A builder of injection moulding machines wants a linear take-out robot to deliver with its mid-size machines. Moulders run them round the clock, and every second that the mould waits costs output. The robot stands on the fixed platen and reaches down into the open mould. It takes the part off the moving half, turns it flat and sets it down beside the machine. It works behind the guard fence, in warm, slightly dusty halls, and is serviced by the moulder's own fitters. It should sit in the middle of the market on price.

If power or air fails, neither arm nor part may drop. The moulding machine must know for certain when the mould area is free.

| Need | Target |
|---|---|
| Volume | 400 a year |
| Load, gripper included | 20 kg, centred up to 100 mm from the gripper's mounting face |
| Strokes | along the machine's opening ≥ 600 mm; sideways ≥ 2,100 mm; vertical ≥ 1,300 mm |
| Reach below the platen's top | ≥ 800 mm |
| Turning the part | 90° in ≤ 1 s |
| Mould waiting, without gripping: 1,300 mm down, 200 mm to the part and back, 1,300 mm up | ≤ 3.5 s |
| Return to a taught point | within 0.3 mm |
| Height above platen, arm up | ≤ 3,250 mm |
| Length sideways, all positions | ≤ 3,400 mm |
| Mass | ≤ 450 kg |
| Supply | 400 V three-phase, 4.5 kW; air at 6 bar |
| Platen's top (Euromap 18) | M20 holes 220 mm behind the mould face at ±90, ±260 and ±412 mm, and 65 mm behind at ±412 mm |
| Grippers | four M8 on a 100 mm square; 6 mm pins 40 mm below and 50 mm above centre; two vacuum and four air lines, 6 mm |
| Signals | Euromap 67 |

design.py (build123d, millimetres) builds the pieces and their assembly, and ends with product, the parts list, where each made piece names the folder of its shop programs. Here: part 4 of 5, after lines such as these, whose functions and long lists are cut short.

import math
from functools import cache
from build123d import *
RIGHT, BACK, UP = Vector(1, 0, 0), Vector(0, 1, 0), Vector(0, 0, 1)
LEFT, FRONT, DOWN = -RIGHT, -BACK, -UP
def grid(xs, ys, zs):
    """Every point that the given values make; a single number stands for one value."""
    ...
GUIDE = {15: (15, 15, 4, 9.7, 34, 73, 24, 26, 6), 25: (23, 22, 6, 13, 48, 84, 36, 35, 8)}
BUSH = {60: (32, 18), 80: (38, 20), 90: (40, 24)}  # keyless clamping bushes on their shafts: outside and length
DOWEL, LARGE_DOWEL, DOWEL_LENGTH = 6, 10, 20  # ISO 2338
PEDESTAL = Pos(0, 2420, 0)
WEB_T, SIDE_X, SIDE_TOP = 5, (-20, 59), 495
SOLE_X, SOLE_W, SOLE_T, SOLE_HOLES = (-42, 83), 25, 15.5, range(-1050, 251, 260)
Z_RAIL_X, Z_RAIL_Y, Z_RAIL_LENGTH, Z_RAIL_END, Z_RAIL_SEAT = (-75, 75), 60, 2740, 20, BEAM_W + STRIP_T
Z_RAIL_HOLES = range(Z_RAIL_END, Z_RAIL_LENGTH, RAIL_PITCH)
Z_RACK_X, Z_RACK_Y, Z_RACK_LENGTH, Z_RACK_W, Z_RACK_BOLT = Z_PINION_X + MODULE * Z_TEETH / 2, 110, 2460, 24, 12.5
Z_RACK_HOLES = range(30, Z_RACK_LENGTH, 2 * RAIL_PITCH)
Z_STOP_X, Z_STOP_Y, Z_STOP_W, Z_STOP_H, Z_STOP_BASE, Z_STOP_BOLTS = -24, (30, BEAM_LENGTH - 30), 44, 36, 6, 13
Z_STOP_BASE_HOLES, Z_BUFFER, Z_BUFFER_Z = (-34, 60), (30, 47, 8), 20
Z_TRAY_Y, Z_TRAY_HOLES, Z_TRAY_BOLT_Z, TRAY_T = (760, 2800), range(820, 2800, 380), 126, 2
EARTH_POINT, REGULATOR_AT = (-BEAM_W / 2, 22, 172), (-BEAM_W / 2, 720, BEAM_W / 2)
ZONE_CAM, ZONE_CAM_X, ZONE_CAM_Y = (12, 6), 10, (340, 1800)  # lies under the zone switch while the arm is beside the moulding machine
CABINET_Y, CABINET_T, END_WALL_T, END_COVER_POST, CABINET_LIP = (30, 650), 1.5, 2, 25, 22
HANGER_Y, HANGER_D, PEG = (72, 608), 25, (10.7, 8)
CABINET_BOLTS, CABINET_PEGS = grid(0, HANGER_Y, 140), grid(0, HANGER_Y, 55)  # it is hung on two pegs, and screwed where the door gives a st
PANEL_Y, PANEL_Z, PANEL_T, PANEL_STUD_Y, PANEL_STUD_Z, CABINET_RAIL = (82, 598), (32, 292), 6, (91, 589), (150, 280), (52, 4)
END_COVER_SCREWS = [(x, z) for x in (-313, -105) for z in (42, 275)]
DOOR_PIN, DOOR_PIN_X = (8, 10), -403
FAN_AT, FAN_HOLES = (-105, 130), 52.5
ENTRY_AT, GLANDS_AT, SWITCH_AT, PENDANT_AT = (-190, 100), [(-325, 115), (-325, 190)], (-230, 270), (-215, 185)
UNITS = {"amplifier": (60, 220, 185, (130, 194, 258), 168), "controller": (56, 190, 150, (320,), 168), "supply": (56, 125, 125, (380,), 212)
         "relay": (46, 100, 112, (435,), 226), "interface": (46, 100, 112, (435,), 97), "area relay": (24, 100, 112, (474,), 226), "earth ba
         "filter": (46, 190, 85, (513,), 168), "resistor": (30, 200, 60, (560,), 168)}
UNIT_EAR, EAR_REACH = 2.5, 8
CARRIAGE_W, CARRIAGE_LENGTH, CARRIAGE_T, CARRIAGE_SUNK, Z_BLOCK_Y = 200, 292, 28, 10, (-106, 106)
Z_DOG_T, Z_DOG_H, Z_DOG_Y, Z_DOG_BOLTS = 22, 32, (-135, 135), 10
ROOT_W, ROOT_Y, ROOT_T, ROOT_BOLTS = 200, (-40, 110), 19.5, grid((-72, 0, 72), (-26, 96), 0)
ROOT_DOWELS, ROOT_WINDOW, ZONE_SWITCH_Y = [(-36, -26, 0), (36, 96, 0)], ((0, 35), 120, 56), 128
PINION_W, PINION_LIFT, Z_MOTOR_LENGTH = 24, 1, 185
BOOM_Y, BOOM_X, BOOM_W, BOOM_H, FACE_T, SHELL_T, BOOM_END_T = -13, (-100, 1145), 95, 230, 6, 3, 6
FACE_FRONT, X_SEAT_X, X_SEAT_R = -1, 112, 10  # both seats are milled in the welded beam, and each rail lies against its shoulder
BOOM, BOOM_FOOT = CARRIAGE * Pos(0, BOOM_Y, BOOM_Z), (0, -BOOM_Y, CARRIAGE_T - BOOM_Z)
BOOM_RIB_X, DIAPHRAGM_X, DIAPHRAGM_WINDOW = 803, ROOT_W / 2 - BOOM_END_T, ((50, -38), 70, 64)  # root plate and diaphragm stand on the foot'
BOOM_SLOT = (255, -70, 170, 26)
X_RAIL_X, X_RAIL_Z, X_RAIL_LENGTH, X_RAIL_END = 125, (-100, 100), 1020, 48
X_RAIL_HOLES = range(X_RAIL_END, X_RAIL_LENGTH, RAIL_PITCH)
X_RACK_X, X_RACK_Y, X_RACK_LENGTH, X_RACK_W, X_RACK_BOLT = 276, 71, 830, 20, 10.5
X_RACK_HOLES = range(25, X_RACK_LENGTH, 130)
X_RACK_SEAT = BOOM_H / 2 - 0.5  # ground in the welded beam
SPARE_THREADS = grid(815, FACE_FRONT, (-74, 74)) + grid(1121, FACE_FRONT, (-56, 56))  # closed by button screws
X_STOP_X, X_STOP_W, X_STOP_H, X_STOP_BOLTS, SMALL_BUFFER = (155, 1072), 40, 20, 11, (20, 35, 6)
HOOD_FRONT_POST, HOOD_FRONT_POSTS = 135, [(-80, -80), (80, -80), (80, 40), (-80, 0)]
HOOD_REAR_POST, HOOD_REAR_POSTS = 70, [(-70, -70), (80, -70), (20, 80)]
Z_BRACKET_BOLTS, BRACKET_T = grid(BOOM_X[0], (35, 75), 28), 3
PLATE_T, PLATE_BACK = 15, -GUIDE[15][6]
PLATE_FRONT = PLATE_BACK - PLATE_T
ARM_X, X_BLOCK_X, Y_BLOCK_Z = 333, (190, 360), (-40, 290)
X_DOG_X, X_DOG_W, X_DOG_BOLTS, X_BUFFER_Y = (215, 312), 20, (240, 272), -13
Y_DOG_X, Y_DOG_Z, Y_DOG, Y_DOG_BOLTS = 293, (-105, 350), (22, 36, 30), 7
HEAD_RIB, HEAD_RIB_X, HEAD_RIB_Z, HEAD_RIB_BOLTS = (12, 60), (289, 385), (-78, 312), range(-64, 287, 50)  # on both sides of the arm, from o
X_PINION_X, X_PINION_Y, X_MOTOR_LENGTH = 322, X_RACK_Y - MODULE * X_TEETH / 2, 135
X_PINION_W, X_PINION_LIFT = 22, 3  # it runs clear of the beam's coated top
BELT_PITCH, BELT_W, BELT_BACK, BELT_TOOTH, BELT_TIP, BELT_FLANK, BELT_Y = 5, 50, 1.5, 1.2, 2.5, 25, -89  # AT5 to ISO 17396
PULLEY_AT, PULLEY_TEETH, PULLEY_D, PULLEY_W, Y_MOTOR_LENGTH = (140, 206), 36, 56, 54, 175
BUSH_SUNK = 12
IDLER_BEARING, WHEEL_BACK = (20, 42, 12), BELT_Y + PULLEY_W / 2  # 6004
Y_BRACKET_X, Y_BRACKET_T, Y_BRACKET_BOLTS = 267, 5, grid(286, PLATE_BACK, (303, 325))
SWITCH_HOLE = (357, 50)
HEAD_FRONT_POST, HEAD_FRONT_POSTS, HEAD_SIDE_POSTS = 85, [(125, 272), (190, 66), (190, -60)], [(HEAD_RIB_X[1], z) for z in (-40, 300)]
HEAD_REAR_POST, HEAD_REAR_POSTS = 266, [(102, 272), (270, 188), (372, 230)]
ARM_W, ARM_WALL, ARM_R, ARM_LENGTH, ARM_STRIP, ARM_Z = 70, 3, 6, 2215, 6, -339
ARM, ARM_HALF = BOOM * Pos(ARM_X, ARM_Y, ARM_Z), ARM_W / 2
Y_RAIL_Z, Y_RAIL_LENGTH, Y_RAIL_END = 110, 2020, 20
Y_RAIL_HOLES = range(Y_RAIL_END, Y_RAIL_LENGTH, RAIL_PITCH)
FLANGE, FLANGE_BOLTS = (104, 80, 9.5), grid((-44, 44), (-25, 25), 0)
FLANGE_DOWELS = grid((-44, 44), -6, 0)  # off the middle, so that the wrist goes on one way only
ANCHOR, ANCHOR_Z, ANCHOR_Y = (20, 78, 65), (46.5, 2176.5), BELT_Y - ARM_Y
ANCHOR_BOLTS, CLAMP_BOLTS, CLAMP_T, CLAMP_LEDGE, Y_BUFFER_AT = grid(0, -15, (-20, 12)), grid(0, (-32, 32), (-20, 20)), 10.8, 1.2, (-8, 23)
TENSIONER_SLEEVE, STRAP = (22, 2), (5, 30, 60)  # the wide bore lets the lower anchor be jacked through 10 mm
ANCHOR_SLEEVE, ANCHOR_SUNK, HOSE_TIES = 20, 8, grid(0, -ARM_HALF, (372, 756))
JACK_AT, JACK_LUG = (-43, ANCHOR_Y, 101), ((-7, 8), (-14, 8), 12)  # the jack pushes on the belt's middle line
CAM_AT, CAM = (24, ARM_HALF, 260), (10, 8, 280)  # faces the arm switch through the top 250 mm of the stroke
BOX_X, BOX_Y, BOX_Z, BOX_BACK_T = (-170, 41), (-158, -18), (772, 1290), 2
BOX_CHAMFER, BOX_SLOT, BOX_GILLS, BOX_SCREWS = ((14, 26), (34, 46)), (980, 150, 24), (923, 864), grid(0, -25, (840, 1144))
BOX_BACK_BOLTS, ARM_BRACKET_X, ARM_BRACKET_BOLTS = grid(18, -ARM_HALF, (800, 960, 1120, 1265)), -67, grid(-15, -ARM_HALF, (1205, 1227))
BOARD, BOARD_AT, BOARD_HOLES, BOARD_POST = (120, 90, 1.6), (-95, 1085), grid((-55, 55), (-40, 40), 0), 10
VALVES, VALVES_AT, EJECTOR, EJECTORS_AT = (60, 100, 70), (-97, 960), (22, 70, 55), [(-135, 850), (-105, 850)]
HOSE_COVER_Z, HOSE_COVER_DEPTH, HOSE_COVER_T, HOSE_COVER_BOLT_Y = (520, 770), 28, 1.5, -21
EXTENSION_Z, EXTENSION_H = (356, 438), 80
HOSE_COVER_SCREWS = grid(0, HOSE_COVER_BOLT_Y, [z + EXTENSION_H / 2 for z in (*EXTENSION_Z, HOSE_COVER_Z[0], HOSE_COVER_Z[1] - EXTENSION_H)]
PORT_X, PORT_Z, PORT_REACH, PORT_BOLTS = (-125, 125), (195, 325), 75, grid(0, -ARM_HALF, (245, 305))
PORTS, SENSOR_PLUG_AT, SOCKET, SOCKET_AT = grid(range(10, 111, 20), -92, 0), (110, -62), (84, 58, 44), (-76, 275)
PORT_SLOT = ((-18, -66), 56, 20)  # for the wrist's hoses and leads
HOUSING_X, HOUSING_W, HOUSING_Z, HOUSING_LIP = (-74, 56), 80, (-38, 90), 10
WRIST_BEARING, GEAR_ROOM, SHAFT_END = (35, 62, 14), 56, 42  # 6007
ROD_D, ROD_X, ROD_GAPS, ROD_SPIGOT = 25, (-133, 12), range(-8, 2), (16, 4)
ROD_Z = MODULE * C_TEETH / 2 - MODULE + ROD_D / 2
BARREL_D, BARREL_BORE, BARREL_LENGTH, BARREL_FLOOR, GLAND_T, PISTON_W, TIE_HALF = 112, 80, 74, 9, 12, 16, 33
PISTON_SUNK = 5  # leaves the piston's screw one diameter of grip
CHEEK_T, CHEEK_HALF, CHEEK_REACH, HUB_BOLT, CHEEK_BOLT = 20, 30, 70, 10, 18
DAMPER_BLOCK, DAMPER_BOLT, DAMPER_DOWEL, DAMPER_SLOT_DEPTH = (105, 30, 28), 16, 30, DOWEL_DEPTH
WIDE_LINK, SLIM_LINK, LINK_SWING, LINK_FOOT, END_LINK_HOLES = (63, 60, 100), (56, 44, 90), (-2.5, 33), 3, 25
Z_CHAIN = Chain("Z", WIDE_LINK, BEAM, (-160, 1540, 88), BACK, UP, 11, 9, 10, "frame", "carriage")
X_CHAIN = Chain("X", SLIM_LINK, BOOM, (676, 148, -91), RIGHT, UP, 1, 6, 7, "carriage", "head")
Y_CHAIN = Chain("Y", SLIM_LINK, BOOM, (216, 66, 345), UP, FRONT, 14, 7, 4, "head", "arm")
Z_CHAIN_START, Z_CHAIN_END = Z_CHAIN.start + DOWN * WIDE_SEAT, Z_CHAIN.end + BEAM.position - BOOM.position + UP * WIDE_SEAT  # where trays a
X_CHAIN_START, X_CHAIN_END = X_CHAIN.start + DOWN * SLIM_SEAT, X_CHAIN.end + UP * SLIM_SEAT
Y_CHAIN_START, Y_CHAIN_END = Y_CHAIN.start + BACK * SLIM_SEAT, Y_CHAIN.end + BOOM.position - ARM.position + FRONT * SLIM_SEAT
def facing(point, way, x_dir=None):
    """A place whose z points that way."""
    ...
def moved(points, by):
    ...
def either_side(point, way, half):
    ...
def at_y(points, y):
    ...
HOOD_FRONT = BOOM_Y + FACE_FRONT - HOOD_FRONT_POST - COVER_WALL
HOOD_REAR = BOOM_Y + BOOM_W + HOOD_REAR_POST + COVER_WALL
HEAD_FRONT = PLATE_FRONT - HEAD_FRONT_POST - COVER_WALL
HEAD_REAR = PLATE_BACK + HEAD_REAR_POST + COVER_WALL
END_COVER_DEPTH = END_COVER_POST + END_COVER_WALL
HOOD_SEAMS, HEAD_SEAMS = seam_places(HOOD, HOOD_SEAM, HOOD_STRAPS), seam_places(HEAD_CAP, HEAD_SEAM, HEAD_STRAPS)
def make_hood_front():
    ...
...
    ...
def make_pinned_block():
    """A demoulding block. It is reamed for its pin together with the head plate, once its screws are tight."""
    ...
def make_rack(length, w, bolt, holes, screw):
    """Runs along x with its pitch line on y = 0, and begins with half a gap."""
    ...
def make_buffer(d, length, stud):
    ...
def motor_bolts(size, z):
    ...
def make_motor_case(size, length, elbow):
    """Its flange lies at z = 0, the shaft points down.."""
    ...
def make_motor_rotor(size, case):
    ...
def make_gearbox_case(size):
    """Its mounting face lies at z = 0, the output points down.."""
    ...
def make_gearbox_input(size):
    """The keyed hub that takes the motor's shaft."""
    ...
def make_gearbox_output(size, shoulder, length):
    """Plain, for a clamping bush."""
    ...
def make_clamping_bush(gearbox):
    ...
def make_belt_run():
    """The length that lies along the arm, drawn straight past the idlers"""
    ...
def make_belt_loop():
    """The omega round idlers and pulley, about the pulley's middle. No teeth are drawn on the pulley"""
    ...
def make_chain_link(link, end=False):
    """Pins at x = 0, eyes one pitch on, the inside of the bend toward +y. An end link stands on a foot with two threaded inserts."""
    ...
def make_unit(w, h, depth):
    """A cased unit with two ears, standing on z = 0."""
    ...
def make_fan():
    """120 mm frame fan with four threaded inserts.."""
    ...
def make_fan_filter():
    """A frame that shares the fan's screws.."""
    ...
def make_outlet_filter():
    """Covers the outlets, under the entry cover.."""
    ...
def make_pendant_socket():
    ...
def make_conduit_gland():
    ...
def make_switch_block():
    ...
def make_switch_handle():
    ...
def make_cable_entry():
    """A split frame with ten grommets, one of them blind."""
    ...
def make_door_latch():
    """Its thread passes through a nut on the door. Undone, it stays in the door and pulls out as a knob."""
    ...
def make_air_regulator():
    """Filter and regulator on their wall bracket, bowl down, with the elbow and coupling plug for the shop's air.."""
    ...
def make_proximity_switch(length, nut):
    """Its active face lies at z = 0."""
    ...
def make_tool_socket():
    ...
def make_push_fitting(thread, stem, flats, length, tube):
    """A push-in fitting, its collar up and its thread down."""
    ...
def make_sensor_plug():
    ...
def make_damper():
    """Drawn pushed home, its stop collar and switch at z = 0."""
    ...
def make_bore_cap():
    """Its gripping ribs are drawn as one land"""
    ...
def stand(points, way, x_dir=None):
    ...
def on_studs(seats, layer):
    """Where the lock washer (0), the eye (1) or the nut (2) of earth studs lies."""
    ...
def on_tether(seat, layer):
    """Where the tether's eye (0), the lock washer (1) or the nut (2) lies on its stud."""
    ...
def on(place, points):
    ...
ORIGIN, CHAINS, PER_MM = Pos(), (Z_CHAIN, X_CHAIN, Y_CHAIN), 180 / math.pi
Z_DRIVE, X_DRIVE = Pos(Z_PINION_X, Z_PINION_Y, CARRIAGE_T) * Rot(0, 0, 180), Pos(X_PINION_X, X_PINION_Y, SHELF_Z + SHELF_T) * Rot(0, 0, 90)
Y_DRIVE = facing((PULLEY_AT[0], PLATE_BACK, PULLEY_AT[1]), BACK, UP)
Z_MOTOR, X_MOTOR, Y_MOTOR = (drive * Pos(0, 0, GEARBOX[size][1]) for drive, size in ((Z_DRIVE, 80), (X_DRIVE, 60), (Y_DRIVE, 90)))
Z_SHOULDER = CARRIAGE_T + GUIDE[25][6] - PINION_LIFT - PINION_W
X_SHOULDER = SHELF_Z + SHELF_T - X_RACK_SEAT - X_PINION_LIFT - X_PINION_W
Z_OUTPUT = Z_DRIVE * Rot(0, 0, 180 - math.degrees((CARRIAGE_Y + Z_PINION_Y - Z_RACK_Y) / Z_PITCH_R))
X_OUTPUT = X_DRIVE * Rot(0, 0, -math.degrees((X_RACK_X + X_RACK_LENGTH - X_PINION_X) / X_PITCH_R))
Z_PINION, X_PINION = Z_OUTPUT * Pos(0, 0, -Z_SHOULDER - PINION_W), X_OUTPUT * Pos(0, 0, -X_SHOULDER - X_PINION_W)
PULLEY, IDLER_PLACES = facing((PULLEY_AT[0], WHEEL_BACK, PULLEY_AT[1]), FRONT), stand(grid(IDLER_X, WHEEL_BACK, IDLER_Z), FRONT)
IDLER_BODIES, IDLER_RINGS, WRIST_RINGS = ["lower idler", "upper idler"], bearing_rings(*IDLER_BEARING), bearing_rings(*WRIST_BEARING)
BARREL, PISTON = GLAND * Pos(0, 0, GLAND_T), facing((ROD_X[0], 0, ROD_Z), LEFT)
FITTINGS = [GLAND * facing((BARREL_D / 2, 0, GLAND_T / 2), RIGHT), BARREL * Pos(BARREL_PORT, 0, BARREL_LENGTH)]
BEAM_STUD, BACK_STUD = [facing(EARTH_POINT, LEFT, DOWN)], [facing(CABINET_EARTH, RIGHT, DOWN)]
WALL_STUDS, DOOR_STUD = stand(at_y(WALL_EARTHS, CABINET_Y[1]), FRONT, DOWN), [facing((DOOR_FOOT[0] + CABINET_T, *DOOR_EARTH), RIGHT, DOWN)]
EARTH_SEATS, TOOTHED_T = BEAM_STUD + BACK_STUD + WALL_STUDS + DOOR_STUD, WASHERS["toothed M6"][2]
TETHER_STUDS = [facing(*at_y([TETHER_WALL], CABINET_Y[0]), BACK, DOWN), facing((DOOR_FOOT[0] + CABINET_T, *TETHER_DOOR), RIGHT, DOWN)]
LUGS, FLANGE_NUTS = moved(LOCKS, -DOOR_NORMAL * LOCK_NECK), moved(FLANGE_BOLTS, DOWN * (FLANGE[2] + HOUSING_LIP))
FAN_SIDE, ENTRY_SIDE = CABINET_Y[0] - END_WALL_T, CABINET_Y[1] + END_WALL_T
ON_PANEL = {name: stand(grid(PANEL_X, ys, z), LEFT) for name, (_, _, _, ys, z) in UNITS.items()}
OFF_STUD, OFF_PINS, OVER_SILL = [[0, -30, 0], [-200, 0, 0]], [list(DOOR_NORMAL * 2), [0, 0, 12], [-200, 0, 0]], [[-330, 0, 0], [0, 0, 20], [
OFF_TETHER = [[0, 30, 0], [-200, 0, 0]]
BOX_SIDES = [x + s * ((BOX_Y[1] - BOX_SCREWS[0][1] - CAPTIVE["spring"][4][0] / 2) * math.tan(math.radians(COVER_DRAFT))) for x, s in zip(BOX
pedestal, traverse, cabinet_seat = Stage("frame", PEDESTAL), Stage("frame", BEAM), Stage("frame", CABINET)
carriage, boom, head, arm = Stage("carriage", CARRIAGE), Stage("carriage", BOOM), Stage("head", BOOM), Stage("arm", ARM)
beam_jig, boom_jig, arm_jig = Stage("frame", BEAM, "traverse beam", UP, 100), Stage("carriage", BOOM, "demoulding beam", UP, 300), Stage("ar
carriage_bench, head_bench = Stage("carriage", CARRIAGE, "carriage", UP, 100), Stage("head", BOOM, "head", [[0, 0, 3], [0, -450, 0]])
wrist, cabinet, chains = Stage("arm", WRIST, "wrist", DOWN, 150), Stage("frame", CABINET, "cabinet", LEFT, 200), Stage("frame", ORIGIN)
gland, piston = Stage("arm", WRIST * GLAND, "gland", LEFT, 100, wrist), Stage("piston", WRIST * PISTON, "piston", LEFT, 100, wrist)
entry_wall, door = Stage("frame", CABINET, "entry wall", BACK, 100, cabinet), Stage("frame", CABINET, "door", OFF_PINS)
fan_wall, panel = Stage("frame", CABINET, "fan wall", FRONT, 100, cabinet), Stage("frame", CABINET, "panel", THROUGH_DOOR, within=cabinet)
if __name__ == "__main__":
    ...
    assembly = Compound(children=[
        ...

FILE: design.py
        *beam_jig.put("Earth stud", make_earth_stud(), BEAM_STUD, LEFT),  # Earth stud
        *beam_jig.rivet(6, "Traverse beam", Z_STOP_NUTS, UP),  # Rivet nut M6
        *beam_jig.rivet(6, "Traverse beam", Z_TRAY_BOLTS + REGULATOR_BOLTS, LEFT),  # Rivet nut M6
        *beam_jig.dowel(LARGE_DOWEL, "Sole bar", moved(SOLE_DOWELS, PEDESTAL.position + DOWN * SOLE_T), DOWN),  # Large dowel
        *pedestal.put("Washer M12", make_ring(*WASHERS["M12"]), stand(grid(SOLE_X, SOLE_HOLES, SIDE_TOP), DOWN), DOWN, 20),  # Washer M12
        *pedestal.screw("Cap", 12, 25, grid(SOLE_X, SOLE_HOLES, SIDE_TOP - WASHERS["M12"][2]), DOWN),  # Cap screw M12x25
        *traverse.put("Traverse rail", make_rail(25, Z_RAIL_LENGTH, Z_RAIL_HOLES), grid(Z_RAIL_X, Z_RAIL_Y, Z_RAIL_SEAT), UP),  # Traverse rail
        *traverse.screw("Cap", 6, 20, grid(Z_RAIL_X, [Z_RAIL_Y + y for y in Z_RAIL_HOLES], Z_RAIL_SEAT + GUIDE[25][3]), UP),  # Cap screw M6x20
        *carriage.put("Traverse block", make_guide_block(25, long=True), grid(Z_RAIL_X, Z_BLOCK_Y[0], -GUIDE[25][6]), FRONT, 1450),  # Traverse block
        *carriage.put("Traverse block", make_guide_block(25, long=True), grid(Z_RAIL_X, Z_BLOCK_Y[1], -GUIDE[25][6]), BACK, 1400),  # Traverse block
        *traverse.put("Traverse rack", make_rack(Z_RACK_LENGTH, Z_RACK_W, Z_RACK_BOLT, Z_RACK_HOLES, 6), facing((Z_RACK_X, Z_RACK_Y, Z_RAIL_SEAT), UP, BACK), UP),  # Traverse rack
        *traverse.screw("Cap", 6, 25, grid(Z_RACK_BOLT_X, [Z_RACK_Y + y for y in Z_RACK_HOLES], Z_RAIL_SEAT + Z_RACK_W - 7), UP),  # Cap screw M6x25
        *traverse.put("Stop base", make_stop_base(), Z_STOPS, UP),  # Stop base
        *traverse.screw("Countersunk", 6, 25, [p for stop in Z_STOPS for p in moved(grid(Z_STOP_BASE_HOLES, 0, Z_STOP_BASE), stop)], UP),  # Countersunk screw M6x25
        *traverse.put("Traverse stop", make_traverse_stop(), [facing(p, UP, x) for p, x in zip(moved(Z_STOPS, UP * Z_STOP_BASE), (RIGHT, LEFT))], UP),  # Traverse stop
        *traverse.screw("Cap", 6, 50, [p for stop in moved(Z_STOPS, UP * (Z_STOP_BASE + Z_STOP_H - 8)) for p in moved(Z_STOP_BOLT_GRID, stop)], UP),  # Cap screw M6x50
        *traverse.put("Large buffer", make_buffer(*Z_BUFFER), facing(Vector(Z_STOPS[0]) + (0, Z_STOP_W / 2, Z_STOP_BASE + Z_BUFFER_Z), BACK), BACK, 20),  # Large buffer
        *traverse.put("Large buffer", make_buffer(*Z_BUFFER), facing(Vector(Z_STOPS[1]) + (0, -Z_STOP_W / 2, Z_STOP_BASE + Z_BUFFER_Z), FRONT), FRONT, 20),  # Large buffer
        *traverse.put("Traverse tray", make_traverse_tray(), ORIGIN, LEFT),  # Traverse tray
        *traverse.washer_screw("Button", 6, 20, "lock", moved(Z_TRAY_BOLTS, LEFT * TRAY_T), LEFT),  # Button screw M6x20 with lock washer
        *traverse.put("Air regulator", make_air_regulator(), facing(REGULATOR_AT, LEFT, UP), LEFT),  # Air regulator
        *traverse.washer_screw("Button", 6, 20, "lock", moved(REGULATOR_BOLTS, LEFT * UNIT_EAR), LEFT),  # Button screw M6x20 with lock washer
        *traverse.put("Lock washer M6", make_ring(*WASHERS["toothed M6"]), on_studs(BEAM_STUD, 0), LEFT),  # Lock washer M6
        *traverse.put("Earth eye", make_earth_eye(), on_studs(BEAM_STUD, 1), LEFT),  # Earth eye
        *traverse.put("Nut M6", make_nut(6), on_studs(BEAM_STUD, 2), LEFT),  # Nut M6
        *carriage_bench.put("Carriage plate", make_carriage_plate(), ORIGIN, UP),  # Carriage plate
        *carriage_bench.put("Zone switch", make_proximity_switch(ZONE_SWITCH_LENGTH, -ZONE_SWITCH_FACE), (ZONE_CAM_X, ZONE_SWITCH_Y, ZONE_SWITCH_FACE), DOWN),  # Zone switch
        *carriage_bench.put("Traverse dog", make_traverse_dog(), grid(Z_STOP_X, Z_DOG_Y, 0), DOWN),  # Traverse dog
        *carriage_bench.screw("Cap", 8, 35, moved(Z_DOG_BOLT_GRID, DOWN * CARRIAGE_SUNK), UP),  # Cap screw M8x35
        *carriage_bench.put("Z gearbox", make_gearbox_case(80), Z_DRIVE, UP),  # Z gearbox
        *carriage_bench.put("Z gearbox input", make_gearbox_input(80), Z_DRIVE, body="Z rotor"),  # Z gearbox input
        *carriage_bench.put("Z gearbox output", make_gearbox_output(80, Z_SHOULDER, PINION_W), Z_OUTPUT, body="Z pinion"),  # Z gearbox output
        *carriage_bench.screw("Cap", 6, 30, moved(Z_GEARBOX_BOLTS, UP * CARRIAGE_SUNK), DOWN),  # Cap screw M6x30
        *carriage_bench.put("Traverse pinion", make_traverse_pinion(), Z_PINION, DOWN, body="Z pinion"),  # Traverse pinion
        *carriage_bench.put("Traverse bush", make_clamping_bush(80), Z_PINION * facing((0, 0, PINION_W), DOWN), DOWN, body="Z pinion"),  # Traverse bush
        *carriage.screw("Cap", 6, 25, moved(Z_BLOCK_BOLTS, DOWN * CARRIAGE_SUNK), UP),  # Cap screw M6x25
        *carriage.put("Z motor", make_motor_case(96, Z_MOTOR_LENGTH, False), Z_MOTOR, UP),  # Z motor
        *carriage.put("Z motor shaft", make_motor_rotor(96, Z_MOTOR_LENGTH), Z_MOTOR, body="Z rotor"),  # Z motor shaft
        *carriage.screw("Cap", 6, 25, on(Z_MOTOR, motor_bolts(96, MOTOR_FLANGE_T)), UP),  # Cap screw M6x25
        *boom_jig.put("Boom shell", make_boom_shell(), ORIGIN, UP),  # Boom shell
        *boom_jig.put("Rack backing", make_rack_backing(), (X_RACK_X, X_RACK_Y + X_RACK_BOLT, BOOM_INSIDE[1]), FRONT, 150),  # Rack backing
        *boom_jig.put("Boom rib", make_boom_rib(), grid(BOOM_RIB_X, 0, 0), FRONT, 150),  # Boom rib
        *boom_jig.put("Boom diaphragm", make_boom_diaphragm(), (DIAPHRAGM_X, 0, 0), FRONT, 150),  # Boom diaphragm
        *boom_jig.put("Boom root", make_boom_root(), (BOOM_X[0], 0, 0), LEFT),  # Boom root
        *boom_jig.put("Boom tip", make_boom_tip(), (BOOM_X[1] - BOOM_END_T, 0, 0), RIGHT),  # Boom tip
        *boom_jig.put("Boom face", make_boom_face(), ORIGIN, FRONT),  # Boom face
        *boom_jig.put("Boom foot", make_boom_foot(), BOOM_FOOT, DOWN),  # Boom foot
        *boom_jig.dowel(LARGE_DOWEL, "Boom foot", moved(ROOT_DOWELS, BOOM_FOOT), DOWN),  # Large dowel
        *boom_jig.rivet(5, "Boom shell", X_TRAY_BOLTS + at_y(HOOD_REAR_POSTS, BOOM_W), BACK),  # Rivet nut M5
        *boom_jig.put("Duct edging", make_edge_strip(*BOOM_DUCT[1:], BOOM_END_T), facing((BOOM_X[0], *BOOM_DUCT[0]), RIGHT), "wound"),  # Duct edging
        *boom_jig.put("Slot edging", make_edge_strip(*BOOM_SLOT[2:], SHELL_T), facing((BOOM_SLOT[0], BOOM_W, BOOM_SLOT[1]), FRONT), "wound"),  # Slot edging
        *carriage.screw("Cap", 10, 40, moved(ROOT_BOLTS, UP * (CARRIAGE_T + ROOT_T)), UP),  # Cap screw M10x40
        *boom.put("Demoulding rail", make_rail(15, X_RAIL_LENGTH, X_RAIL_HOLES), stand(grid(X_RAIL_X, 0, X_RAIL_Z), FRONT, DOWN), FRONT),  # Demoulding rail
        *boom.screw("Cap", 4, 16, moved(X_RAIL_BOLTS, FRONT * GUIDE[15][3]), FRONT),  # Cap screw M4x16
        *head.put("Demoulding block", make_pinned_block(), stand(grid(X_BLOCK_X, 0, X_RAIL_Z), FRONT, DOWN), RIGHT, 1000),  # Demoulding block
        *boom.put("Demoulding rack", make_rack(X_RACK_LENGTH, X_RACK_W, X_RACK_BOLT, X_RACK_HOLES, 5), facing((X_RACK_X + X_RACK_LENGTH, X_RACK_Y, X_RACK_SEAT), UP, LEFT), UP),  # Demoulding rack
        *boom.screw("Cap", 5, 25, moved(X_RACK_BOLTS, UP * (X_RACK_W - 6)), UP),  # Cap screw M5x25
        *boom.put("Demoulding stop", make_demoulding_stop(), grid(X_STOP_X, FACE_FRONT, 0), FRONT),  # Demoulding stop
        *boom.screw("Cap", 5, 20, moved(X_STOP_SCREWS, FRONT * (X_STOP_H - 6.5)), FRONT),  # Cap screw M5x20
        *boom.screw("Button", 5, 6, SPARE_THREADS, FRONT),  # Button screw M5x6
        *boom.put("Demoulding tray", make_demoulding_tray(), ORIGIN, BACK),  # Demoulding tray
        *boom.washer_screw("Button", 5, 12, "lock", moved(X_TRAY_BOLTS, BACK * TRAY_T), BACK),  # Button screw M5x12 with lock washer
        *boom.put("Traverse chain bracket", make_traverse_chain_bracket(), ORIGIN, LEFT),  # Traverse chain bracket
        *boom.washer_screw("Button", 6, 12, "lock", moved(Z_BRACKET_BOLTS, LEFT * BRACKET_T), LEFT),  # Button screw M6x12 with lock washer
        *head_bench.put("Head plate", make_head_plate(), ORIGIN, UP),  # Head plate
        *head_bench.put("Demoulding dog", make_demoulding_dog(), ORIGIN, BACK),  # Demoulding dog
        *head_bench.screw("Cap", 6, 25, grid(X_DOG_BOLTS, PLATE_FRONT + 6.5, 0), FRONT),  # Cap screw M6x25
        *head_bench.put("Small buffer", make_buffer(*SMALL_BUFFER), facing((X_DOG_X[0], X_BUFFER_Y, 0), LEFT), LEFT),  # Small buffer
        *head_bench.put("Small buffer", make_buffer(*SMALL_BUFFER), facing((X_DOG_X[1], X_BUFFER_Y, 0), RIGHT), RIGHT, 150),  # Small buffer
        *head_bench.put("Vertical block", make_guide_block(25), stand(grid(ARM_X, PLATE_FRONT - GUIDE[25][6], Y_BLOCK_Z), BACK, LEFT), FRONT),  # Vertical block
        *head_bench.screw("Cap", 6, 16, moved(Y_BLOCK_BOLTS, FRONT * 6.5), BACK),  # Cap screw M6x16
        *head_bench.put("Vertical dog", make_vertical_dog(), grid(Y_DOG_X, PLATE_FRONT, Y_DOG_Z), FRONT),  # Vertical dog
        *head_bench.screw("Cap", 6, 40, moved(Y_DOG_BOLT_GRID, FRONT * (Y_DOG[1] - 8)), FRONT),  # Cap screw M6x40
        *head_bench.put("Head chain bracket", make_head_chain_bracket(), ORIGIN, BACK),  # Head chain bracket
        *head_bench.washer_screw("Button", 6, 16, "lock", moved(Y_BRACKET_BOLTS, BACK * Y_BRACKET_T), BACK),  # Button screw M6x16 with lock washer
        *head_bench.put("Drive shelf", make_drive_shelf(), ORIGIN, BACK),  # Drive shelf
        *head_bench.screw("Cap", 6, 25, moved(SHELF_BOLT_GRID, BACK * 6.5), FRONT),  # Cap screw M6x25
        *head_bench.put("X gearbox", make_gearbox_case(60), X_DRIVE, UP, 300),  # X gearbox
        *head_bench.put("X gearbox input", make_gearbox_input(60), X_DRIVE, body="X rotor"),  # X gearbox input
        *head_bench.put("X gearbox output", make_gearbox_output(60, X_SHOULDER, X_PINION_W), X_OUTPUT, body="X pinion"),  # X gearbox output
        *head_bench.screw("Cap", 5, 30, X_GEARBOX_BOLTS, DOWN),  # Cap screw M5x30
        *head_bench.put("Demoulding pinion", make_demoulding_pinion(), X_PINION, DOWN, body="X pinion"),  # Demoulding pinion
        *head_bench.put("Demoulding bush", make_clamping_bush(60), X_PINION * facing((0, 0, X_PINION_W), DOWN), DOWN, body="X pinion"),  # Demoulding bush
        *head_bench.put("Idler pin", make_idler_pin(), IDLER_PLACES, FRONT),  # Idler pin
        *head_bench.put("Wide washer M10", make_ring(*WASHERS["wide M10"]), stand(moved(IDLERS, BACK * PLATE_T), BACK), BACK),  # Wide washer M10
        *head_bench.screw("Cap", 10, 25, moved(IDLERS, BACK * (PLATE_T + WASHERS["wide M10"][2])), BACK),  # Cap screw M10x25
        *head_bench.put("Y gearbox", make_gearbox_case(90), Y_DRIVE, BACK, 200),  # Y gearbox
        *head_bench.put("Y gearbox input", make_gearbox_input(90), Y_DRIVE, body="Y rotor"),  # Y gearbox input
        *head_bench.put("Y gearbox output", make_gearbox_output(90, PLATE_BACK - WHEEL_BACK, PULLEY_W - 8), Y_DRIVE, body="Y pulley"),  # Y gearbox output
        *head_bench.screw("Cap", 6, 25, Y_GEARBOX_BOLTS, FRONT),  # Cap screw M6x25
        *head_bench.put("Arm switch", make_proximity_switch(SWITCH_LENGTH, PLATE_FRONT - SWITCH_FACE), facing((SWITCH_HOLE[0], SWITCH_FACE, SWITCH_HOLE[1]), BACK), FRONT),  # Arm switch
        *head.screw("Cap", 4, 16, moved(X_BLOCK_BOLTS, BACK * 4.5), FRONT),  # Cap screw M4x16
        *head.put("Block pin", make_dowel(DOWEL), stand(X_BLOCK_PINS, BACK), FRONT, 30),  # Block pin
        *head.put("Demoulding chain bracket", make_demoulding_chain_bracket(), ORIGIN, BACK),  # Demoulding chain bracket
        *head.washer_screw("Button", 5, 16, "lock", moved(SHELF_REAR_GRID, UP * BRACKET_T), UP),  # Button screw M5x16 with lock washer
        *head.put("X motor", make_motor_case(80, X_MOTOR_LENGTH, True), X_MOTOR, UP, 200),  # X motor
        *head.put("X motor shaft", make_motor_rotor(80, X_MOTOR_LENGTH), X_MOTOR, body="X rotor"),  # X motor shaft
        *head.screw("Cap", 5, 25, on(X_MOTOR, motor_bolts(80, MOTOR_FLANGE_T)), UP),  # Cap screw M5x25
        *head.put("Y motor", make_motor_case(96, Y_MOTOR_LENGTH, True), Y_MOTOR, BACK, 200),  # Y motor
        *head.put("Y motor shaft", make_motor_rotor(96, Y_MOTOR_LENGTH), Y_MOTOR, body="Y rotor"),  # Y motor shaft
        *head.screw("Cap", 6, 25, on(Y_MOTOR, motor_bolts(96, MOTOR_FLANGE_T)), BACK),  # Cap screw M6x25
        *head.put("Cover post", make_cover_post(), stand(at_y(HEAD_REAR_POSTS, PLATE_BACK), BACK), BACK, 300),  # Cover post
        *head.screw("Cap", 5, 25, at_y(HEAD_REAR_POSTS, PLATE_FRONT), FRONT),  # Cap screw M5x25
        *head.put("Belt pulley", make_belt_pulley(), PULLEY, FRONT, body="Y pulley"),  # Belt pulley
        *head.put("Clamping bush", make_clamping_bush(90), PULLEY * Pos(0, 0, PULLEY_W - BUSH_SUNK - BUSH[90][1]), FRONT, body="Y pulley"),  # Clamping bush
        *head.put("Idler bearing inner", IDLER_RINGS[0], IDLER_PLACES, FRONT),  # Idler bearing inner
        *head.put("Idler bearing outer", IDLER_RINGS[1], IDLER_PLACES, body=IDLER_BODIES),  # Idler bearing outer
        *head.put("Idler", make_idler(), IDLER_PLACES, FRONT, body=IDLER_BODIES),  # Idler
        *head.put("Idler bearing inner", IDLER_RINGS[0], [place * Pos(0, 0, IDLER_SEATS[1]) for place in IDLER_PLACES], FRONT),  # Idler bearing inner
        *head.put("Idler bearing outer", IDLER_RINGS[1], [place * Pos(0, 0, IDLER_SEATS[1]) for place in IDLER_PLACES], body=IDLER_BODIES),  # Idler bearing outer
        *head.put("Circlip", make_circlip(), [place * Pos(0, 0, CIRCLIP_Z) for place in IDLER_PLACES], FRONT),  # Circlip
        *arm_jig.put("Arm tube", make_arm_tube(), ORIGIN, UP),  # Arm tube
        *arm_jig.put("Arm strip", make_arm_strip(), (0, ARM_HALF, Y_RAIL_Z), BACK),  # Arm strip
        *arm_jig.put("Tensioner sleeve", make_tensioner_sleeve(), stand(LOWER_SLEEVES, RIGHT), RIGHT),  # Tensioner sleeve
        *arm_jig.put("Anchor sleeve", make_anchor_sleeve(), stand(UPPER_SLEEVES, RIGHT), RIGHT),  # Anchor sleeve
        *arm_jig.put("Arm cap", make_arm_cap(), (0, 0, ARM_LENGTH - 1), UP),  # Arm cap
        *arm_jig.put("Arm flange", make_arm_flange(), ORIGIN, DOWN),  # Arm flange
        *arm_jig.put("Jack lug", make_jack_lug(), JACK_AT, LEFT),  # Jack lug
        *arm_jig.put("Switch cam", make_switch_cam(), CAM_AT, BACK),  # Switch cam
        *arm_jig.rivet(5, "Arm tube", ARM_FRONT_NUTS, FRONT),  # Rivet nut M5
        *arm_jig.rivet(4, "Arm tube", ARM_RIGHT_NUTS, RIGHT),  # Rivet nut M4
        *arm_jig.rivet(4, "Arm tube", ARM_LEFT_NUTS, LEFT),  # Rivet nut M4
        *arm_jig.dowel(DOWEL, "Arm flange", moved(FLANGE_DOWELS, DOWN * FLANGE[2]), DOWN),  # Dowel
        *arm_jig.screw("Hex", 8, 30, FLANGE_BOLTS, UP),  # Hex screw M8x30
        *arm_jig.put("Vertical rail", make_rail(25, Y_RAIL_LENGTH, Y_RAIL_HOLES), facing((0, ARM_HALF + ARM_STRIP, Y_RAIL_Z), BACK, LEFT), BACK),  # Vertical rail
        *arm_jig.screw("Cap", 6, 20, grid(0, ARM_HALF + ARM_STRIP + GUIDE[25][3], [Y_RAIL_Z + z for z in Y_RAIL_HOLES]), BACK),  # Cap screw M6x20
        *head.put("Head rib", make_head_rib(), grid(HEAD_RIB_X, PLATE_FRONT, 0), FRONT),  # Head rib
        *head.screw("Cap", 6, 70, moved(HEAD_RIB_SCREWS, FRONT * HEAD_RIB[1]), FRONT),  # Cap screw M6x70
        *wrist.put("Wrist housing", make_wrist_housing(), ORIGIN, UP),  # Wrist housing
        *wrist.dowel(DOWEL, "Wrist housing", DAMPER_DOWELS[0], FRONT),  # Dowel

        *wrist.dowel(DOWEL, "Wrist housing", DAMPER_DOWELS[1], BACK),  # Dowel
        *wrist.put("Wrist rack", make_wrist_rack(), facing((0, 0, ROD_Z), RIGHT, UP), LEFT, body="piston"),  # Wrist rack
        *wrist.put("Wrist shaft", make_wrist_shaft(), facing((0, 0, 0), BACK, UP), FRONT, body="swivel"),  # Wrist shaft
        *wrist.put("Wrist bearing outer", WRIST_RINGS[1], facing(FRONT * HOUSING_W / 2, BACK), FRONT),  # Wrist bearing outer
        *wrist.put("Wrist bearing inner", WRIST_RINGS[0], facing(FRONT * HOUSING_W / 2, BACK), body="swivel"),  # Wrist bearing inner
        *wrist.put("Wrist bearing outer", WRIST_RINGS[1], facing(BACK * HOUSING_W / 2, FRONT), BACK),  # Wrist bearing outer
        *wrist.put("Wrist bearing inner", WRIST_RINGS[0], facing(BACK * HOUSING_W / 2, FRONT), body="swivel"),  # Wrist bearing inner
        *wrist.put("Bore cap", make_bore_cap(), facing((HOUSING_X[1], 0, ROD_Z), RIGHT), RIGHT),  # Bore cap
        *gland.put("Wrist gland", make_wrist_gland(), ORIGIN, LEFT),  # Wrist gland
        *gland.put("Rod seal", make_o_ring(ROD_D - 0.5), (0, 0, GLAND_T / 2), RIGHT),  # Rod seal
        *gland.put("Barrel seal", make_o_ring(BARREL_BORE - 5), (0, 0, GLAND_SEAL), LEFT),  # Barrel seal
        *piston.put("Wrist piston", make_wrist_piston(), ORIGIN, LEFT),  # Wrist piston
        *piston.put("Piston seal", make_o_ring(BARREL_BORE - 5), (0, 0, PISTON_W / 2), LEFT),  # Piston seal
        *wrist.put("Bonded seal", make_ring(*WASHERS["bonded M8"]), PISTON * Pos(0, 0, PISTON_W - PISTON_SUNK), LEFT, body="piston"),  # Bonded seal
        *wrist.screw("Button", 8, 20, on(PISTON, [(0, 0, PISTON_W - PISTON_SUNK + WASHERS["bonded M8"][2])]), LEFT, "piston"),  # Button screw M8x20
        *wrist.put("Wrist barrel", make_wrist_barrel(), BARREL, LEFT),  # Wrist barrel
        *wrist.screw("Cap", 6, 100, moved(TIE_BOLTS, (HOUSING_X[0] - GLAND_T - BARREL_LENGTH, 0, ROD_Z)), LEFT),  # Cap screw M6x100
        *wrist.put("Wrist fitting", make_push_fitting(5, 4, 10, FITTING_LENGTH, 4), FITTINGS[0], FRONT),  # Wrist fitting
        *wrist.put("Wrist fitting", make_push_fitting(5, 4, 10, FITTING_LENGTH, 4), FITTINGS[1], LEFT),  # Wrist fitting
        *wrist.dowel(DOWEL, "Wrist shaft", moved(HUB_DOWELS, FRONT * SHAFT_END), FRONT, "swivel"),  # Dowel
        *wrist.dowel(DOWEL, "Wrist shaft", moved(HUB_DOWELS, BACK * SHAFT_END), BACK, "swivel"),  # Dowel
        *wrist.put("Wrist cheek", make_wrist_cheek(), (0, CHEEK_Y[0], 0), FRONT, body="swivel"),  # Wrist cheek
        *wrist.put("Wrist cheek", make_wrist_cheek(), (0, CHEEK_Y[1], 0), BACK, body="swivel"),  # Wrist cheek
        *wrist.screw("Cap", 6, 30, moved(HUB_BOLTS, FRONT * (SHAFT_END + CHEEK_T)), FRONT, "swivel"),  # Cap screw M6x30
        *wrist.screw("Cap", 6, 30, moved(HUB_BOLTS, BACK * (SHAFT_END + CHEEK_T)), BACK, "swivel"),  # Cap screw M6x30
        *wrist.put("Damper block", make_damper_block(), DAMPER_PLACES[0], FRONT),  # Damper block
        *wrist.screw("Cap", 8, 45, moved(DAMPER_BOLTS[0], FRONT * DAMPER_BLOCK[1]), FRONT),  # Cap screw M8x45
        *wrist.put("Damper", make_damper(), DAMPER_PLACES[0], UP),  # Damper
        *wrist.put("Damper block", make_damper_block(), DAMPER_PLACES[1], BACK),  # Damper block
        *wrist.put("Damper", make_damper(), DAMPER_PLACES[1], LEFT),  # Damper
        *wrist.screw("Cap", 8, 45, moved(DAMPER_BOLTS[1], BACK * DAMPER_BLOCK[1]), BACK),  # Cap screw M8x45
        *wrist.dowel(DOWEL, "Wrist cheek", TOOL_DOWELS, RIGHT, "swivel"),  # Dowel
        *wrist.put("Tool plate", make_tool_plate(), ORIGIN, RIGHT, body="swivel"),  # Tool plate
        *wrist.screw("Cap", 6, 20, moved(TOOL_BOLTS, LEFT * 6.5), RIGHT, "swivel"),  # Cap screw M6x20
        *arm.put("Sleeve nut", make_sleeve_nut(), stand(FLANGE_NUTS, DOWN), DOWN, 140),  # Sleeve nut
        *arm.put("Belt anchor", make_belt_anchor(), ANCHORS, LEFT),  # Belt anchor
        *arm.put("Anchor strap", make_anchor_strap(), Vector(ANCHORS[0]) + RIGHT * ARM_W, RIGHT),  # Anchor strap
        *arm.screw("Cap", 8, 90, moved(LOWER_SLEEVES, RIGHT * (ARM_W + STRAP[0])), RIGHT),  # Cap screw M8x90
        *arm.screw("Cap", 8, 80, moved(UPPER_SLEEVES, RIGHT * (ARM_W - ANCHOR_SUNK)), RIGHT),  # Cap screw M8x80
        *head.put("Belt loop", make_belt_loop(), (PULLEY_AT[0], BELT_Y, PULLEY_AT[1]), "threaded"),  # Belt loop
        *arm.put("Belt run", make_belt_run(), ORIGIN),  # Belt run
        *arm.put("Belt clamp", make_belt_clamp(), moved(ANCHORS, LEFT * (ANCHOR[0] + BELT_BACK)), LEFT),  # Belt clamp
        *arm.screw("Cap", 6, 20, [p for anchor in ANCHORS for p in moved(CLAMP_BOLTS, Vector(anchor) + LEFT * (ANCHOR[0] + BELT_BACK + CLAMP_T - 5))], LEFT),  # Cap screw M6x20
        *arm.put("Nut M6", make_nut(6), facing(Vector(JACK_AT) + UP * JACK_LUG[2] / 2, UP, BACK), UP, 30),  # Nut M6
        *arm.screw("Hex", 6, 40, [(*JACK_AT[:2], ANCHOR_Z[0] + ANCHOR[2] / 2 + 40)], UP),  # Hex screw M6x40
        *arm.put("Small buffer", make_buffer(*SMALL_BUFFER), Vector(ANCHORS[0]) + (*Y_BUFFER_AT, ANCHOR[2] / 2), UP, 20),  # Small buffer
        *arm.put("Small buffer", make_buffer(*SMALL_BUFFER), facing(Vector(ANCHORS[1]) + (*Y_BUFFER_AT, -ANCHOR[2] / 2), DOWN), DOWN, 20),  # Small buffer
        *head.put("Standoff M5x85", make_standoff(5, HEAD_FRONT_POST), stand(at_y(HEAD_FRONT_POSTS, PLATE_FRONT), FRONT), FRONT, 150),  # Standoff M5x85
        *head.put("Standoff M5x25", make_standoff(5, HEAD_FRONT_POST - HEAD_RIB[1]), stand(at_y(HEAD_SIDE_POSTS, PLATE_FRONT - HEAD_RIB[1]), FRONT), FRONT),  # Standoff M5x25
        *head.put("Head front", make_head_front(), ORIGIN, FRONT, 250),  # Head front
        *head.put("Head side", make_head_side(), ORIGIN, FRONT, 250),  # Head side
        *head.washer_screw("Button", 5, 10, "spring", at_y(HEAD_FRONT_POSTS + HEAD_SIDE_POSTS, HEAD_FRONT), FRONT),  # Button screw M5x10 with spring washer
        *head.put("Seam strap", make_seam_strap(), HEAD_SEAMS, BACK, 40),  # Seam strap
        *head.seam_screws(HEAD_SEAMS, FRONT),  # Button screw M4x8 with spring washer
        *arm.put("Box back", make_box_back(), ORIGIN, FRONT),  # Box back
        *arm.rivet(4, "Box back", VALVE_BOLTS + EJECTOR_BOLTS, FRONT),  # Rivet nut M4
        *arm.rivet(4, "Box back", moved(BOX_SCREWS, RIGHT * BOX_INSIDE_X), LEFT),  # Rivet nut M4
        *arm.rivet(3, "Box back", BOARD_POSTS, FRONT),  # Rivet nut M3
        *arm.washer_screw("Button", 5, 12, "lock", moved(BOX_BACK_BOLTS, FRONT * BOX_BACK_T), FRONT),  # Button screw M5x12 with lock washer
        *arm.put("Arm chain bracket", make_arm_chain_bracket(), ORIGIN, FRONT),  # Arm chain bracket
        *arm.washer_screw("Button", 5, 16, "lock", moved(ARM_BRACKET_BOLTS, FRONT * (BOX_BACK_T + BRACKET_T)), FRONT),  # Button screw M5x16 with lock washer
        *arm.put("Valve terminal", make_unit(*VALVES), facing((VALVES_AT[0], BOX_FACE, VALVES_AT[1]), FRONT, UP), FRONT),  # Valve terminal
        *arm.put("Ejector", make_unit(*EJECTOR), stand(at_y(EJECTORS_AT, BOX_FACE), FRONT), FRONT),  # Ejector
        *arm.washer_screw("Button", 4, 12, "spring", moved(VALVE_BOLTS + EJECTOR_BOLTS, FRONT * UNIT_EAR), FRONT),  # Button screw M4x12 with spring washer
        *arm.put("Standoff M3x10", make_standoff(3, BOARD_POST), stand(BOARD_POSTS, FRONT), FRONT),  # Standoff M3x10
        *arm.put("Node board", make_node_board(), facing((BOARD_AT[0], BOX_FACE - BOARD_POST, BOARD_AT[1]), FRONT), FRONT),  # Node board
        *arm.screw("Button", 3, 6, moved(BOARD_POSTS, FRONT * (BOARD_POST + BOARD[2])), FRONT),  # Button screw M3x6
        *arm.put("Port bracket", make_port_bracket(), ORIGIN, FRONT),  # Port bracket
        *arm.rivet(4, "Port bracket", SOCKET_BOLTS, FRONT),  # Rivet nut M4
        *arm.put("Port edging", make_edge_strip(*PORT_SLOT[1:], BRACKET_T), (*PORT_SLOT[0], PORT_Z[0]), "wound"),  # Port edging
        *arm.washer_screw("Button", 5, 12, "lock", moved(PORT_BOLTS, FRONT * BRACKET_T), FRONT),  # Button screw M5x12 with lock washer
        *arm.put("Tool socket", make_tool_socket(), facing((SOCKET_AT[0], PORT_FACE, SOCKET_AT[1]), FRONT), FRONT),  # Tool socket
        *arm.washer_screw("Button", 4, 12, "spring", moved(SOCKET_BOLTS, FRONT * UNIT_EAR), FRONT),  # Button screw M4x12 with spring washer
        *arm.put("Air port", make_push_fitting(12, PORT_LENGTH, 14, FITTING_LENGTH, 6), stand(moved(PORTS, UP * PORT_Z[0]), DOWN), DOWN, 40),  # Air port
        *arm.put("Sensor plug", make_sensor_plug(), facing((*SENSOR_PLUG_AT, PORT_Z[0]), DOWN), DOWN, 40),  # Sensor plug
        *arm.put("Lock nut M12", make_nut(12), moved(BULKHEAD_HOLES, UP * BRACKET_T), UP, 40),  # Lock nut M12
        *arm.put("Hose tie", make_hose_tie(), HOSE_TIES, FRONT),  # Hose tie
        *arm.put("Hose cover", make_hose_cover(), (0, 0, HOSE_COVER_Z[0]), FRONT),  # Hose cover
        *arm.put("Hose cover extension", make_hose_cover_extension(), grid(0, 0, EXTENSION_Z), FRONT),  # Hose cover extension
        *arm.washer_screw("Button", 4, 12, "spring", moved(HOSE_COVER_SCREWS, LEFT * (ARM_HALF + HOSE_COVER_T)), LEFT),  # Button screw M4x12 with spring washer
        *arm.washer_screw("Button", 4, 12, "spring", moved(HOSE_COVER_SCREWS, RIGHT * (ARM_HALF + HOSE_COVER_T)), RIGHT),  # Button screw M4x12 with spring washer
        *cabinet.put("Cabinet floor", make_cabinet_floor(), ORIGIN, UP),  # Cabinet floor
        *cabinet.put("Door pin", make_weld_pin(*DOOR_PIN), DOOR_PINS, UP),  # Door pin
        *cabinet.put("Earth stud", make_earth_stud(), BACK_STUD, RIGHT),  # Earth stud
        *cabinet.put("Cabinet rail", make_cabinet_rail(), grid(0, HANGER_Y, 0), LEFT),  # Cabinet rail
        *cabinet.put("Weld stud", make_weld_pin(6, WELD_STUD), stand(PANEL_STUDS, LEFT), LEFT),  # Weld stud
        *cabinet.put("Cabinet roof", make_cabinet_roof(), ORIGIN, UP),  # Cabinet roof
        *fan_wall.put("Fan wall", make_fan_wall(), (0, FAN_SIDE, 0), FRONT),  # Fan wall
        *fan_wall.put("Weld stud", make_weld_pin(6, WELD_STUD), TETHER_STUDS[0], BACK),  # Weld stud
        *entry_wall.put("Entry wall", make_entry_wall(), (0, CABINET_Y[1], 0), BACK),  # Entry wall
        *entry_wall.put("Earth stud", make_earth_stud(), WALL_STUDS, FRONT),  # Earth stud
        *cabinet.put("Lock lug", make_lock_lug(), [facing(p, DOOR_NORMAL, y.cross(DOOR_NORMAL)) for p, y in zip(LUGS, (BACK, FRONT))], DOOR_NORMAL),  # Lock lug
        *cabinet.rivet(8, "Lock lug", LUGS, DOOR_NORMAL),  # Rivet nut M8
        *cabinet.rivet(5, "Fan wall", at_y(END_COVER_SCREWS, FAN_SIDE), FRONT),  # Rivet nut M5
        *cabinet.rivet(5, "Entry wall", moved(at_y(END_COVER_SCREWS, 0) + ENTRY_BOLTS, BACK * ENTRY_SIDE), BACK),  # Rivet nut M5
        *cabinet.put("Lock washer M6", make_ring(*WASHERS["toothed M6"]), on_studs(BACK_STUD, 0), RIGHT),  # Lock washer M6
        *cabinet.put("Earth eye", make_earth_eye(), on_studs(BACK_STUD, 1), RIGHT),  # Earth eye
        *cabinet.put("Nut M6", make_nut(6), on_studs(BACK_STUD, 2), RIGHT),  # Nut M6
        *cabinet.put("Lock washer M6", make_ring(*WASHERS["toothed M6"]), on_studs(WALL_STUDS, 0), OFF_STUD),  # Lock washer M6
        *cabinet.put("Earth eye", make_earth_eye(), on_studs(WALL_STUDS, 1), OFF_STUD),  # Earth eye
        *cabinet.put("Nut M6", make_nut(6), on_studs(WALL_STUDS, 2), OFF_STUD),  # Nut M6
        *cabinet.put("Tether eye", make_tether_eye(), on_tether(TETHER_STUDS[0], 0), OFF_TETHER),  # Tether eye
        *cabinet.put("Lock washer M6", make_ring(*WASHERS["toothed M6"]), on_tether(TETHER_STUDS[0], 1), OFF_TETHER),  # Lock washer M6
        *cabinet.put("Nut M6", make_nut(6), on_tether(TETHER_STUDS[0], 2), OFF_TETHER),  # Nut M6
        *cabinet.put("Fan", make_fan(), facing((FAN_AT[0], CABINET_Y[0], FAN_AT[1]), BACK), [[0, 150, 0], [0, 0, 100], [-400, 0, 0]]),  # Fan
        *cabinet.put("Fan filter", make_fan_filter(), facing((FAN_AT[0], FAN_SIDE, FAN_AT[1]), FRONT), FRONT),  # Fan filter
        *cabinet.washer_screw("Button", 4, 16, "spring", moved(FAN_BOLTS, BACK * (FAN_SIDE - UNIT_EAR)), FRONT),  # Button screw M4x16 with spring washer
        *cabinet.put("Outlet filter", make_outlet_filter(), (0, ENTRY_SIDE, 0), BACK),  # Outlet filter
        *panel.put("Mounting panel", make_mounting_panel(), ORIGIN, UP),  # Mounting panel
        *panel.put("Servo amplifier", make_unit(*UNITS["amplifier"][:3]), ON_PANEL["amplifier"], LEFT),  # Servo amplifier
        *panel.put("Controller", make_unit(*UNITS["controller"][:3]), ON_PANEL["controller"], LEFT, 200),  # Controller
        *panel.put("Power supply", make_unit(*UNITS["supply"][:3]), ON_PANEL["supply"], LEFT, 200),  # Power supply
        *panel.put("Contactor", make_unit(*UNITS["contactor"][:3]), ON_PANEL["contactor"], LEFT, 200),  # Contactor
        *panel.put("Safety relay", make_unit(*UNITS["relay"][:3]), ON_PANEL["relay"], LEFT, 200),  # Safety relay
        *panel.put("Machine interface", make_unit(*UNITS["interface"][:3]), ON_PANEL["interface"], LEFT, 200),  # Machine interface
        *panel.put("Area relay", make_unit(*UNITS["area relay"][:3]), ON_PANEL["area relay"], LEFT, 200),  # Area relay
        *panel.put("Earth bar", make_unit(*UNITS["earth bar"][:3]), ON_PANEL["earth bar"], LEFT, 200),  # Earth bar
        *panel.put("Line filter", make_unit(*UNITS["filter"][:3]), ON_PANEL["filter"], LEFT, 200),  # Line filter
        *panel.put("Braking resistor", make_unit(*UNITS["resistor"][:3]), ON_PANEL["resistor"], LEFT, 200),  # Braking resistor
        *panel.washer_screw("Button", 4, 10, "spring", moved(UNIT_BOLTS, LEFT * UNIT_EAR), LEFT),  # Button screw M4x10 with spring washer
        *cabinet.put("Lock washer M6", make_ring(*WASHERS["toothed M6"]), stand(moved(PANEL_STUDS, LEFT * PANEL_T), LEFT), LEFT, 420),  # Lock washer M6
        *cabinet.put("Nut M6", make_nut(6), stand(moved(PANEL_STUDS, LEFT * (PANEL_T + TOOTHED_T)), LEFT), LEFT, 420),  # Nut M6
        *cabinet.put("Main switch", make_switch_block(), facing((SWITCH_AT[0], CABINET_Y[1], SWITCH_AT[1]), BACK), [[0, -100, 0], [-300, 0, 0]]),  # Main switch
        *cabinet.put("Switch handle", make_switch_handle(), facing((SWITCH_AT[0], ENTRY_SIDE, SWITCH_AT[1]), BACK), BACK),  # Switch handle
        *cabinet.put("Pendant socket", make_pendant_socket(), facing((PENDANT_AT[0], ENTRY_SIDE, PENDANT_AT[1]), BACK), BACK),  # Pendant socket
        *cabinet.put("Socket nut", make_nut(25), stand(at_y([PENDANT_AT], CABINET_Y[1]), FRONT), [[0, -70, 0], [-300, 0, 0]]),  # Socket nut
        *cabinet.put("Conduit gland", make_conduit_gland(), stand(at_y(GLANDS_AT, ENTRY_SIDE), BACK), BACK),  # Conduit gland
        *cabinet.put("Gland nut", make_nut(40), stand(at_y(GLANDS_AT, CABINET_Y[1]), FRONT), FRONT, 30),  # Gland nut
        *cabinet.put("Cable entry", make_cable_entry(), facing((ENTRY_AT[0], ENTRY_SIDE, ENTRY_AT[1]), BACK), BACK),  # Cable entry
        *cabinet.screw("Cap", 5, 30, moved(ENTRY_BOLTS, BACK * (ENTRY_SIDE + ENTRY_T)), BACK),  # Cap screw M5x30
        *cabinet.put("Door seal", make_door_seal(), ORIGIN, "wound"),  # Door seal
        *cabinet_seat.washer_screw("Cap", 10, 25, "lock", moved(CABINET_BOLTS, RIGHT * RAIL_FACE), LEFT, OVER_SILL),  # Cap screw M10x25 with lock washer
        *door.put("Cabinet door", make_cabinet_door(), ORIGIN, UP),  # Cabinet door
        *door.put("Lock retainer", make_nut(8), stand(moved(LOCKS, -DOOR_NORMAL * CABINET_T), -DOOR_NORMAL), -DOOR_NORMAL),  # Lock retainer
        *door.put("Weld stud", make_weld_pin(6, WELD_STUD), TETHER_STUDS[1], RIGHT),  # Weld stud
        *door.put("Earth stud", make_earth_stud(), DOOR_STUD, RIGHT),  # Earth stud
        *door.put("Tether eye", make_tether_eye(), on_tether(TETHER_STUDS[1], 0), RIGHT),  # Tether eye
        *door.put("Lock washer M6", make_ring(*WASHERS["toothed M6"]), on_studs(DOOR_STUD, 0) + [on_tether(TETHER_STUDS[1], 1)], RIGHT),  # Lock washer M6
        *door.put("Earth eye", make_earth_eye(), on_studs(DOOR_STUD, 1), RIGHT),  # Earth eye
        *door.put("Nut M6", make_nut(6), on_studs(DOOR_STUD, 2) + [on_tether(TETHER_STUDS[1], 2)], RIGHT),  # Nut M6
        *cabinet_seat.put("Door latch", make_door_latch(), stand(LOCKS, DOOR_NORMAL), DOOR_NORMAL),  # Door latch
        *cabinet_seat.put("Standoff M5x25", make_standoff(5, END_COVER_POST), stand(at_y(END_COVER_SCREWS, FAN_SIDE), FRONT), FRONT),  # Standoff M5x25
        *cabinet_seat.put("Vent cover", make_vent_cover(), (0, FAN_SIDE, 0), FRONT),  # Vent cover
        *cabinet_seat.washer_screw("Button", 5, 10, "spring", at_y(END_COVER_SCREWS, FAN_SIDE - END_COVER_DEPTH), FRONT),  # Button screw M5x10 with spring washer
        *cabinet_seat.put("Standoff M5x25", make_standoff(5, END_COVER_POST), stand(at_y(END_COVER_SCREWS, ENTRY_SIDE), BACK), BACK),  # Standoff M5x25
        *cabinet_seat.put("Entry cover", make_entry_cover(), (0, ENTRY_SIDE, 0), BACK, 70),  # Entry cover
        *cabinet_seat.washer_screw("Button", 5, 10, "spring", at_y(END_COVER_SCREWS, ENTRY_SIDE + END_COVER_DEPTH), BACK),  # Button screw M5x10 with spring washer
        *chains.put("Wide end link", make_chain_link(WIDE_LINK, True), Z_CHAIN.places[0], UP, 80),  # Wide end link
        *traverse.washer_screw("Button", 6, 12, "lock", either_side(Z_CHAIN_START + DOWN * TRAY_T, RIGHT, END_LINK_HOLES), DOWN),  # Button screw M6x12 with lock washer
        *chains.put("Wide end link", make_chain_link(WIDE_LINK, True), Z_CHAIN.places[-1], BACK, body="carriage"),  # Wide end link
        *boom.washer_screw("Button", 6, 12, "lock", either_side(Z_CHAIN_END + UP * BRACKET_T, RIGHT, END_LINK_HOLES), UP),  # Button screw M6x12 with lock washer
        *chains.put("Slim end link", make_chain_link(SLIM_LINK, True), X_CHAIN.places[0], UP, 250, "carriage"),  # Slim end link
        *boom.washer_screw("Button", 6, 12, "lock", either_side(X_CHAIN_START + DOWN * TRAY_T, BACK, END_LINK_HOLES), DOWN),  # Button screw M6x12 with lock washer
        *chains.put("Slim end link", make_chain_link(SLIM_LINK, True), X_CHAIN.places[-1], BACK, body="head"),  # Slim end link
        *head.washer_screw("Button", 6, 12, "lock", either_side(X_CHAIN_END + UP * BRACKET_T, BACK, END_LINK_HOLES), UP),  # Button screw M6x12 with lock washer
        *chains.put("Slim end link", make_chain_link(SLIM_LINK, True), Y_CHAIN.places[0], UP, 150, "head"),  # Slim end link
        *head.washer_screw("Button", 6, 16, "lock", either_side(Y_CHAIN_START + BACK * Y_BRACKET_T, RIGHT, END_LINK_HOLES), BACK),  # Button screw M6x16 with lock washer
        *chains.put("Slim end link", make_chain_link(SLIM_LINK, True), Y_CHAIN.places[-1], UP, 150, "arm"),  # Slim end link
        *arm.washer_screw("Button", 6, 12, "lock", either_side(Y_CHAIN_END + FRONT * BRACKET_T, RIGHT, END_LINK_HOLES), FRONT),  # Button screw M6x12 with lock washer
        *boom.put("Standoff M5x70", make_standoff(5, HOOD_REAR_POST), stand(at_y(HOOD_REAR_POSTS, BOOM_W), BACK), BACK),  # Standoff M5x70
        *carriage.put("Hood rear", make_hood_rear(), ORIGIN, BACK, 200),  # Hood rear
        *boom.washer_screw("Button", 5, 10, "spring", at_y(HOOD_REAR_POSTS, HOOD_REAR - BOOM_Y), BACK),  # Button screw M5x10 with spring washer
        *carriage.put("Seam strap", make_seam_strap(), HOOD_SEAMS, FRONT, 40),  # Seam strap
        *carriage.seam_screws(HOOD_SEAMS, BACK),  # Button screw M4x8 with spring washer
        *chains.put("Wide link", make_chain_link(WIDE_LINK), Z_CHAIN.places[1:-1], "opened", body=Z_CHAIN.bodies),  # Wide link
        *chains.put("Slim link", make_chain_link(SLIM_LINK), X_CHAIN.places[1:-1], "opened", body=X_CHAIN.bodies),  # Slim link
        *chains.put("Slim link", make_chain_link(SLIM_LINK), Y_CHAIN.places[1:-1], "opened", body=Y_CHAIN.bodies),  # Slim link
        *boom.put("Standoff M5x135", make_standoff(5, HOOD_FRONT_POST), stand(at_y(HOOD_FRONT_POSTS, FACE_FRONT), FRONT), FRONT),  # Standoff M5x135
        *carriage.put("Hood front", make_hood_front(), ORIGIN, FRONT, 250),  # Hood front
        *boom.washer_screw("Button", 5, 10, "spring", at_y(HOOD_FRONT_POSTS, HOOD_FRONT - BOOM_Y), FRONT),  # Button screw M5x10 with spring washer
        *carriage.seam_screws(HOOD_SEAMS, FRONT),  # Button screw M4x8 with spring washer
        *head.put("Head rear", make_head_rear(), ORIGIN, BACK, 300),  # Head rear
        *head.washer_screw("Button", 5, 10, "spring", at_y(HEAD_REAR_POSTS, HEAD_REAR), BACK),  # Button screw M5x10 with spring washer
        *head.seam_screws(HEAD_SEAMS, BACK),  # Button screw M4x8 with spring washer
        *arm.put("Box cover", make_box_cover(), ORIGIN, FRONT, 200),  # Box cover
        *arm.put("Cover spacer", make_ring(*SPACER), stand(moved(BOX_SCREWS, RIGHT * ARM_HALF), RIGHT), BACK, 20),  # Cover spacer
        *arm.washer_screw("Button", 4, 12, "spring", moved(BOX_SCREWS, RIGHT * BOX_SIDES[0]), LEFT),  # Button screw M4x12 with spring washer
        *arm.washer_screw("Button", 4, 12, "spring", moved(BOX_SCREWS, RIGHT * BOX_SIDES[1]), RIGHT),  # Button screw M4x12 with spring washer
    ])

    GREY, GREEN, STEEL, SHEET, ALLOY = "#2c2f33 paint", "#7ac70c paint", "mild steel S235", "steel DC01", "aluminium 6061-T6"
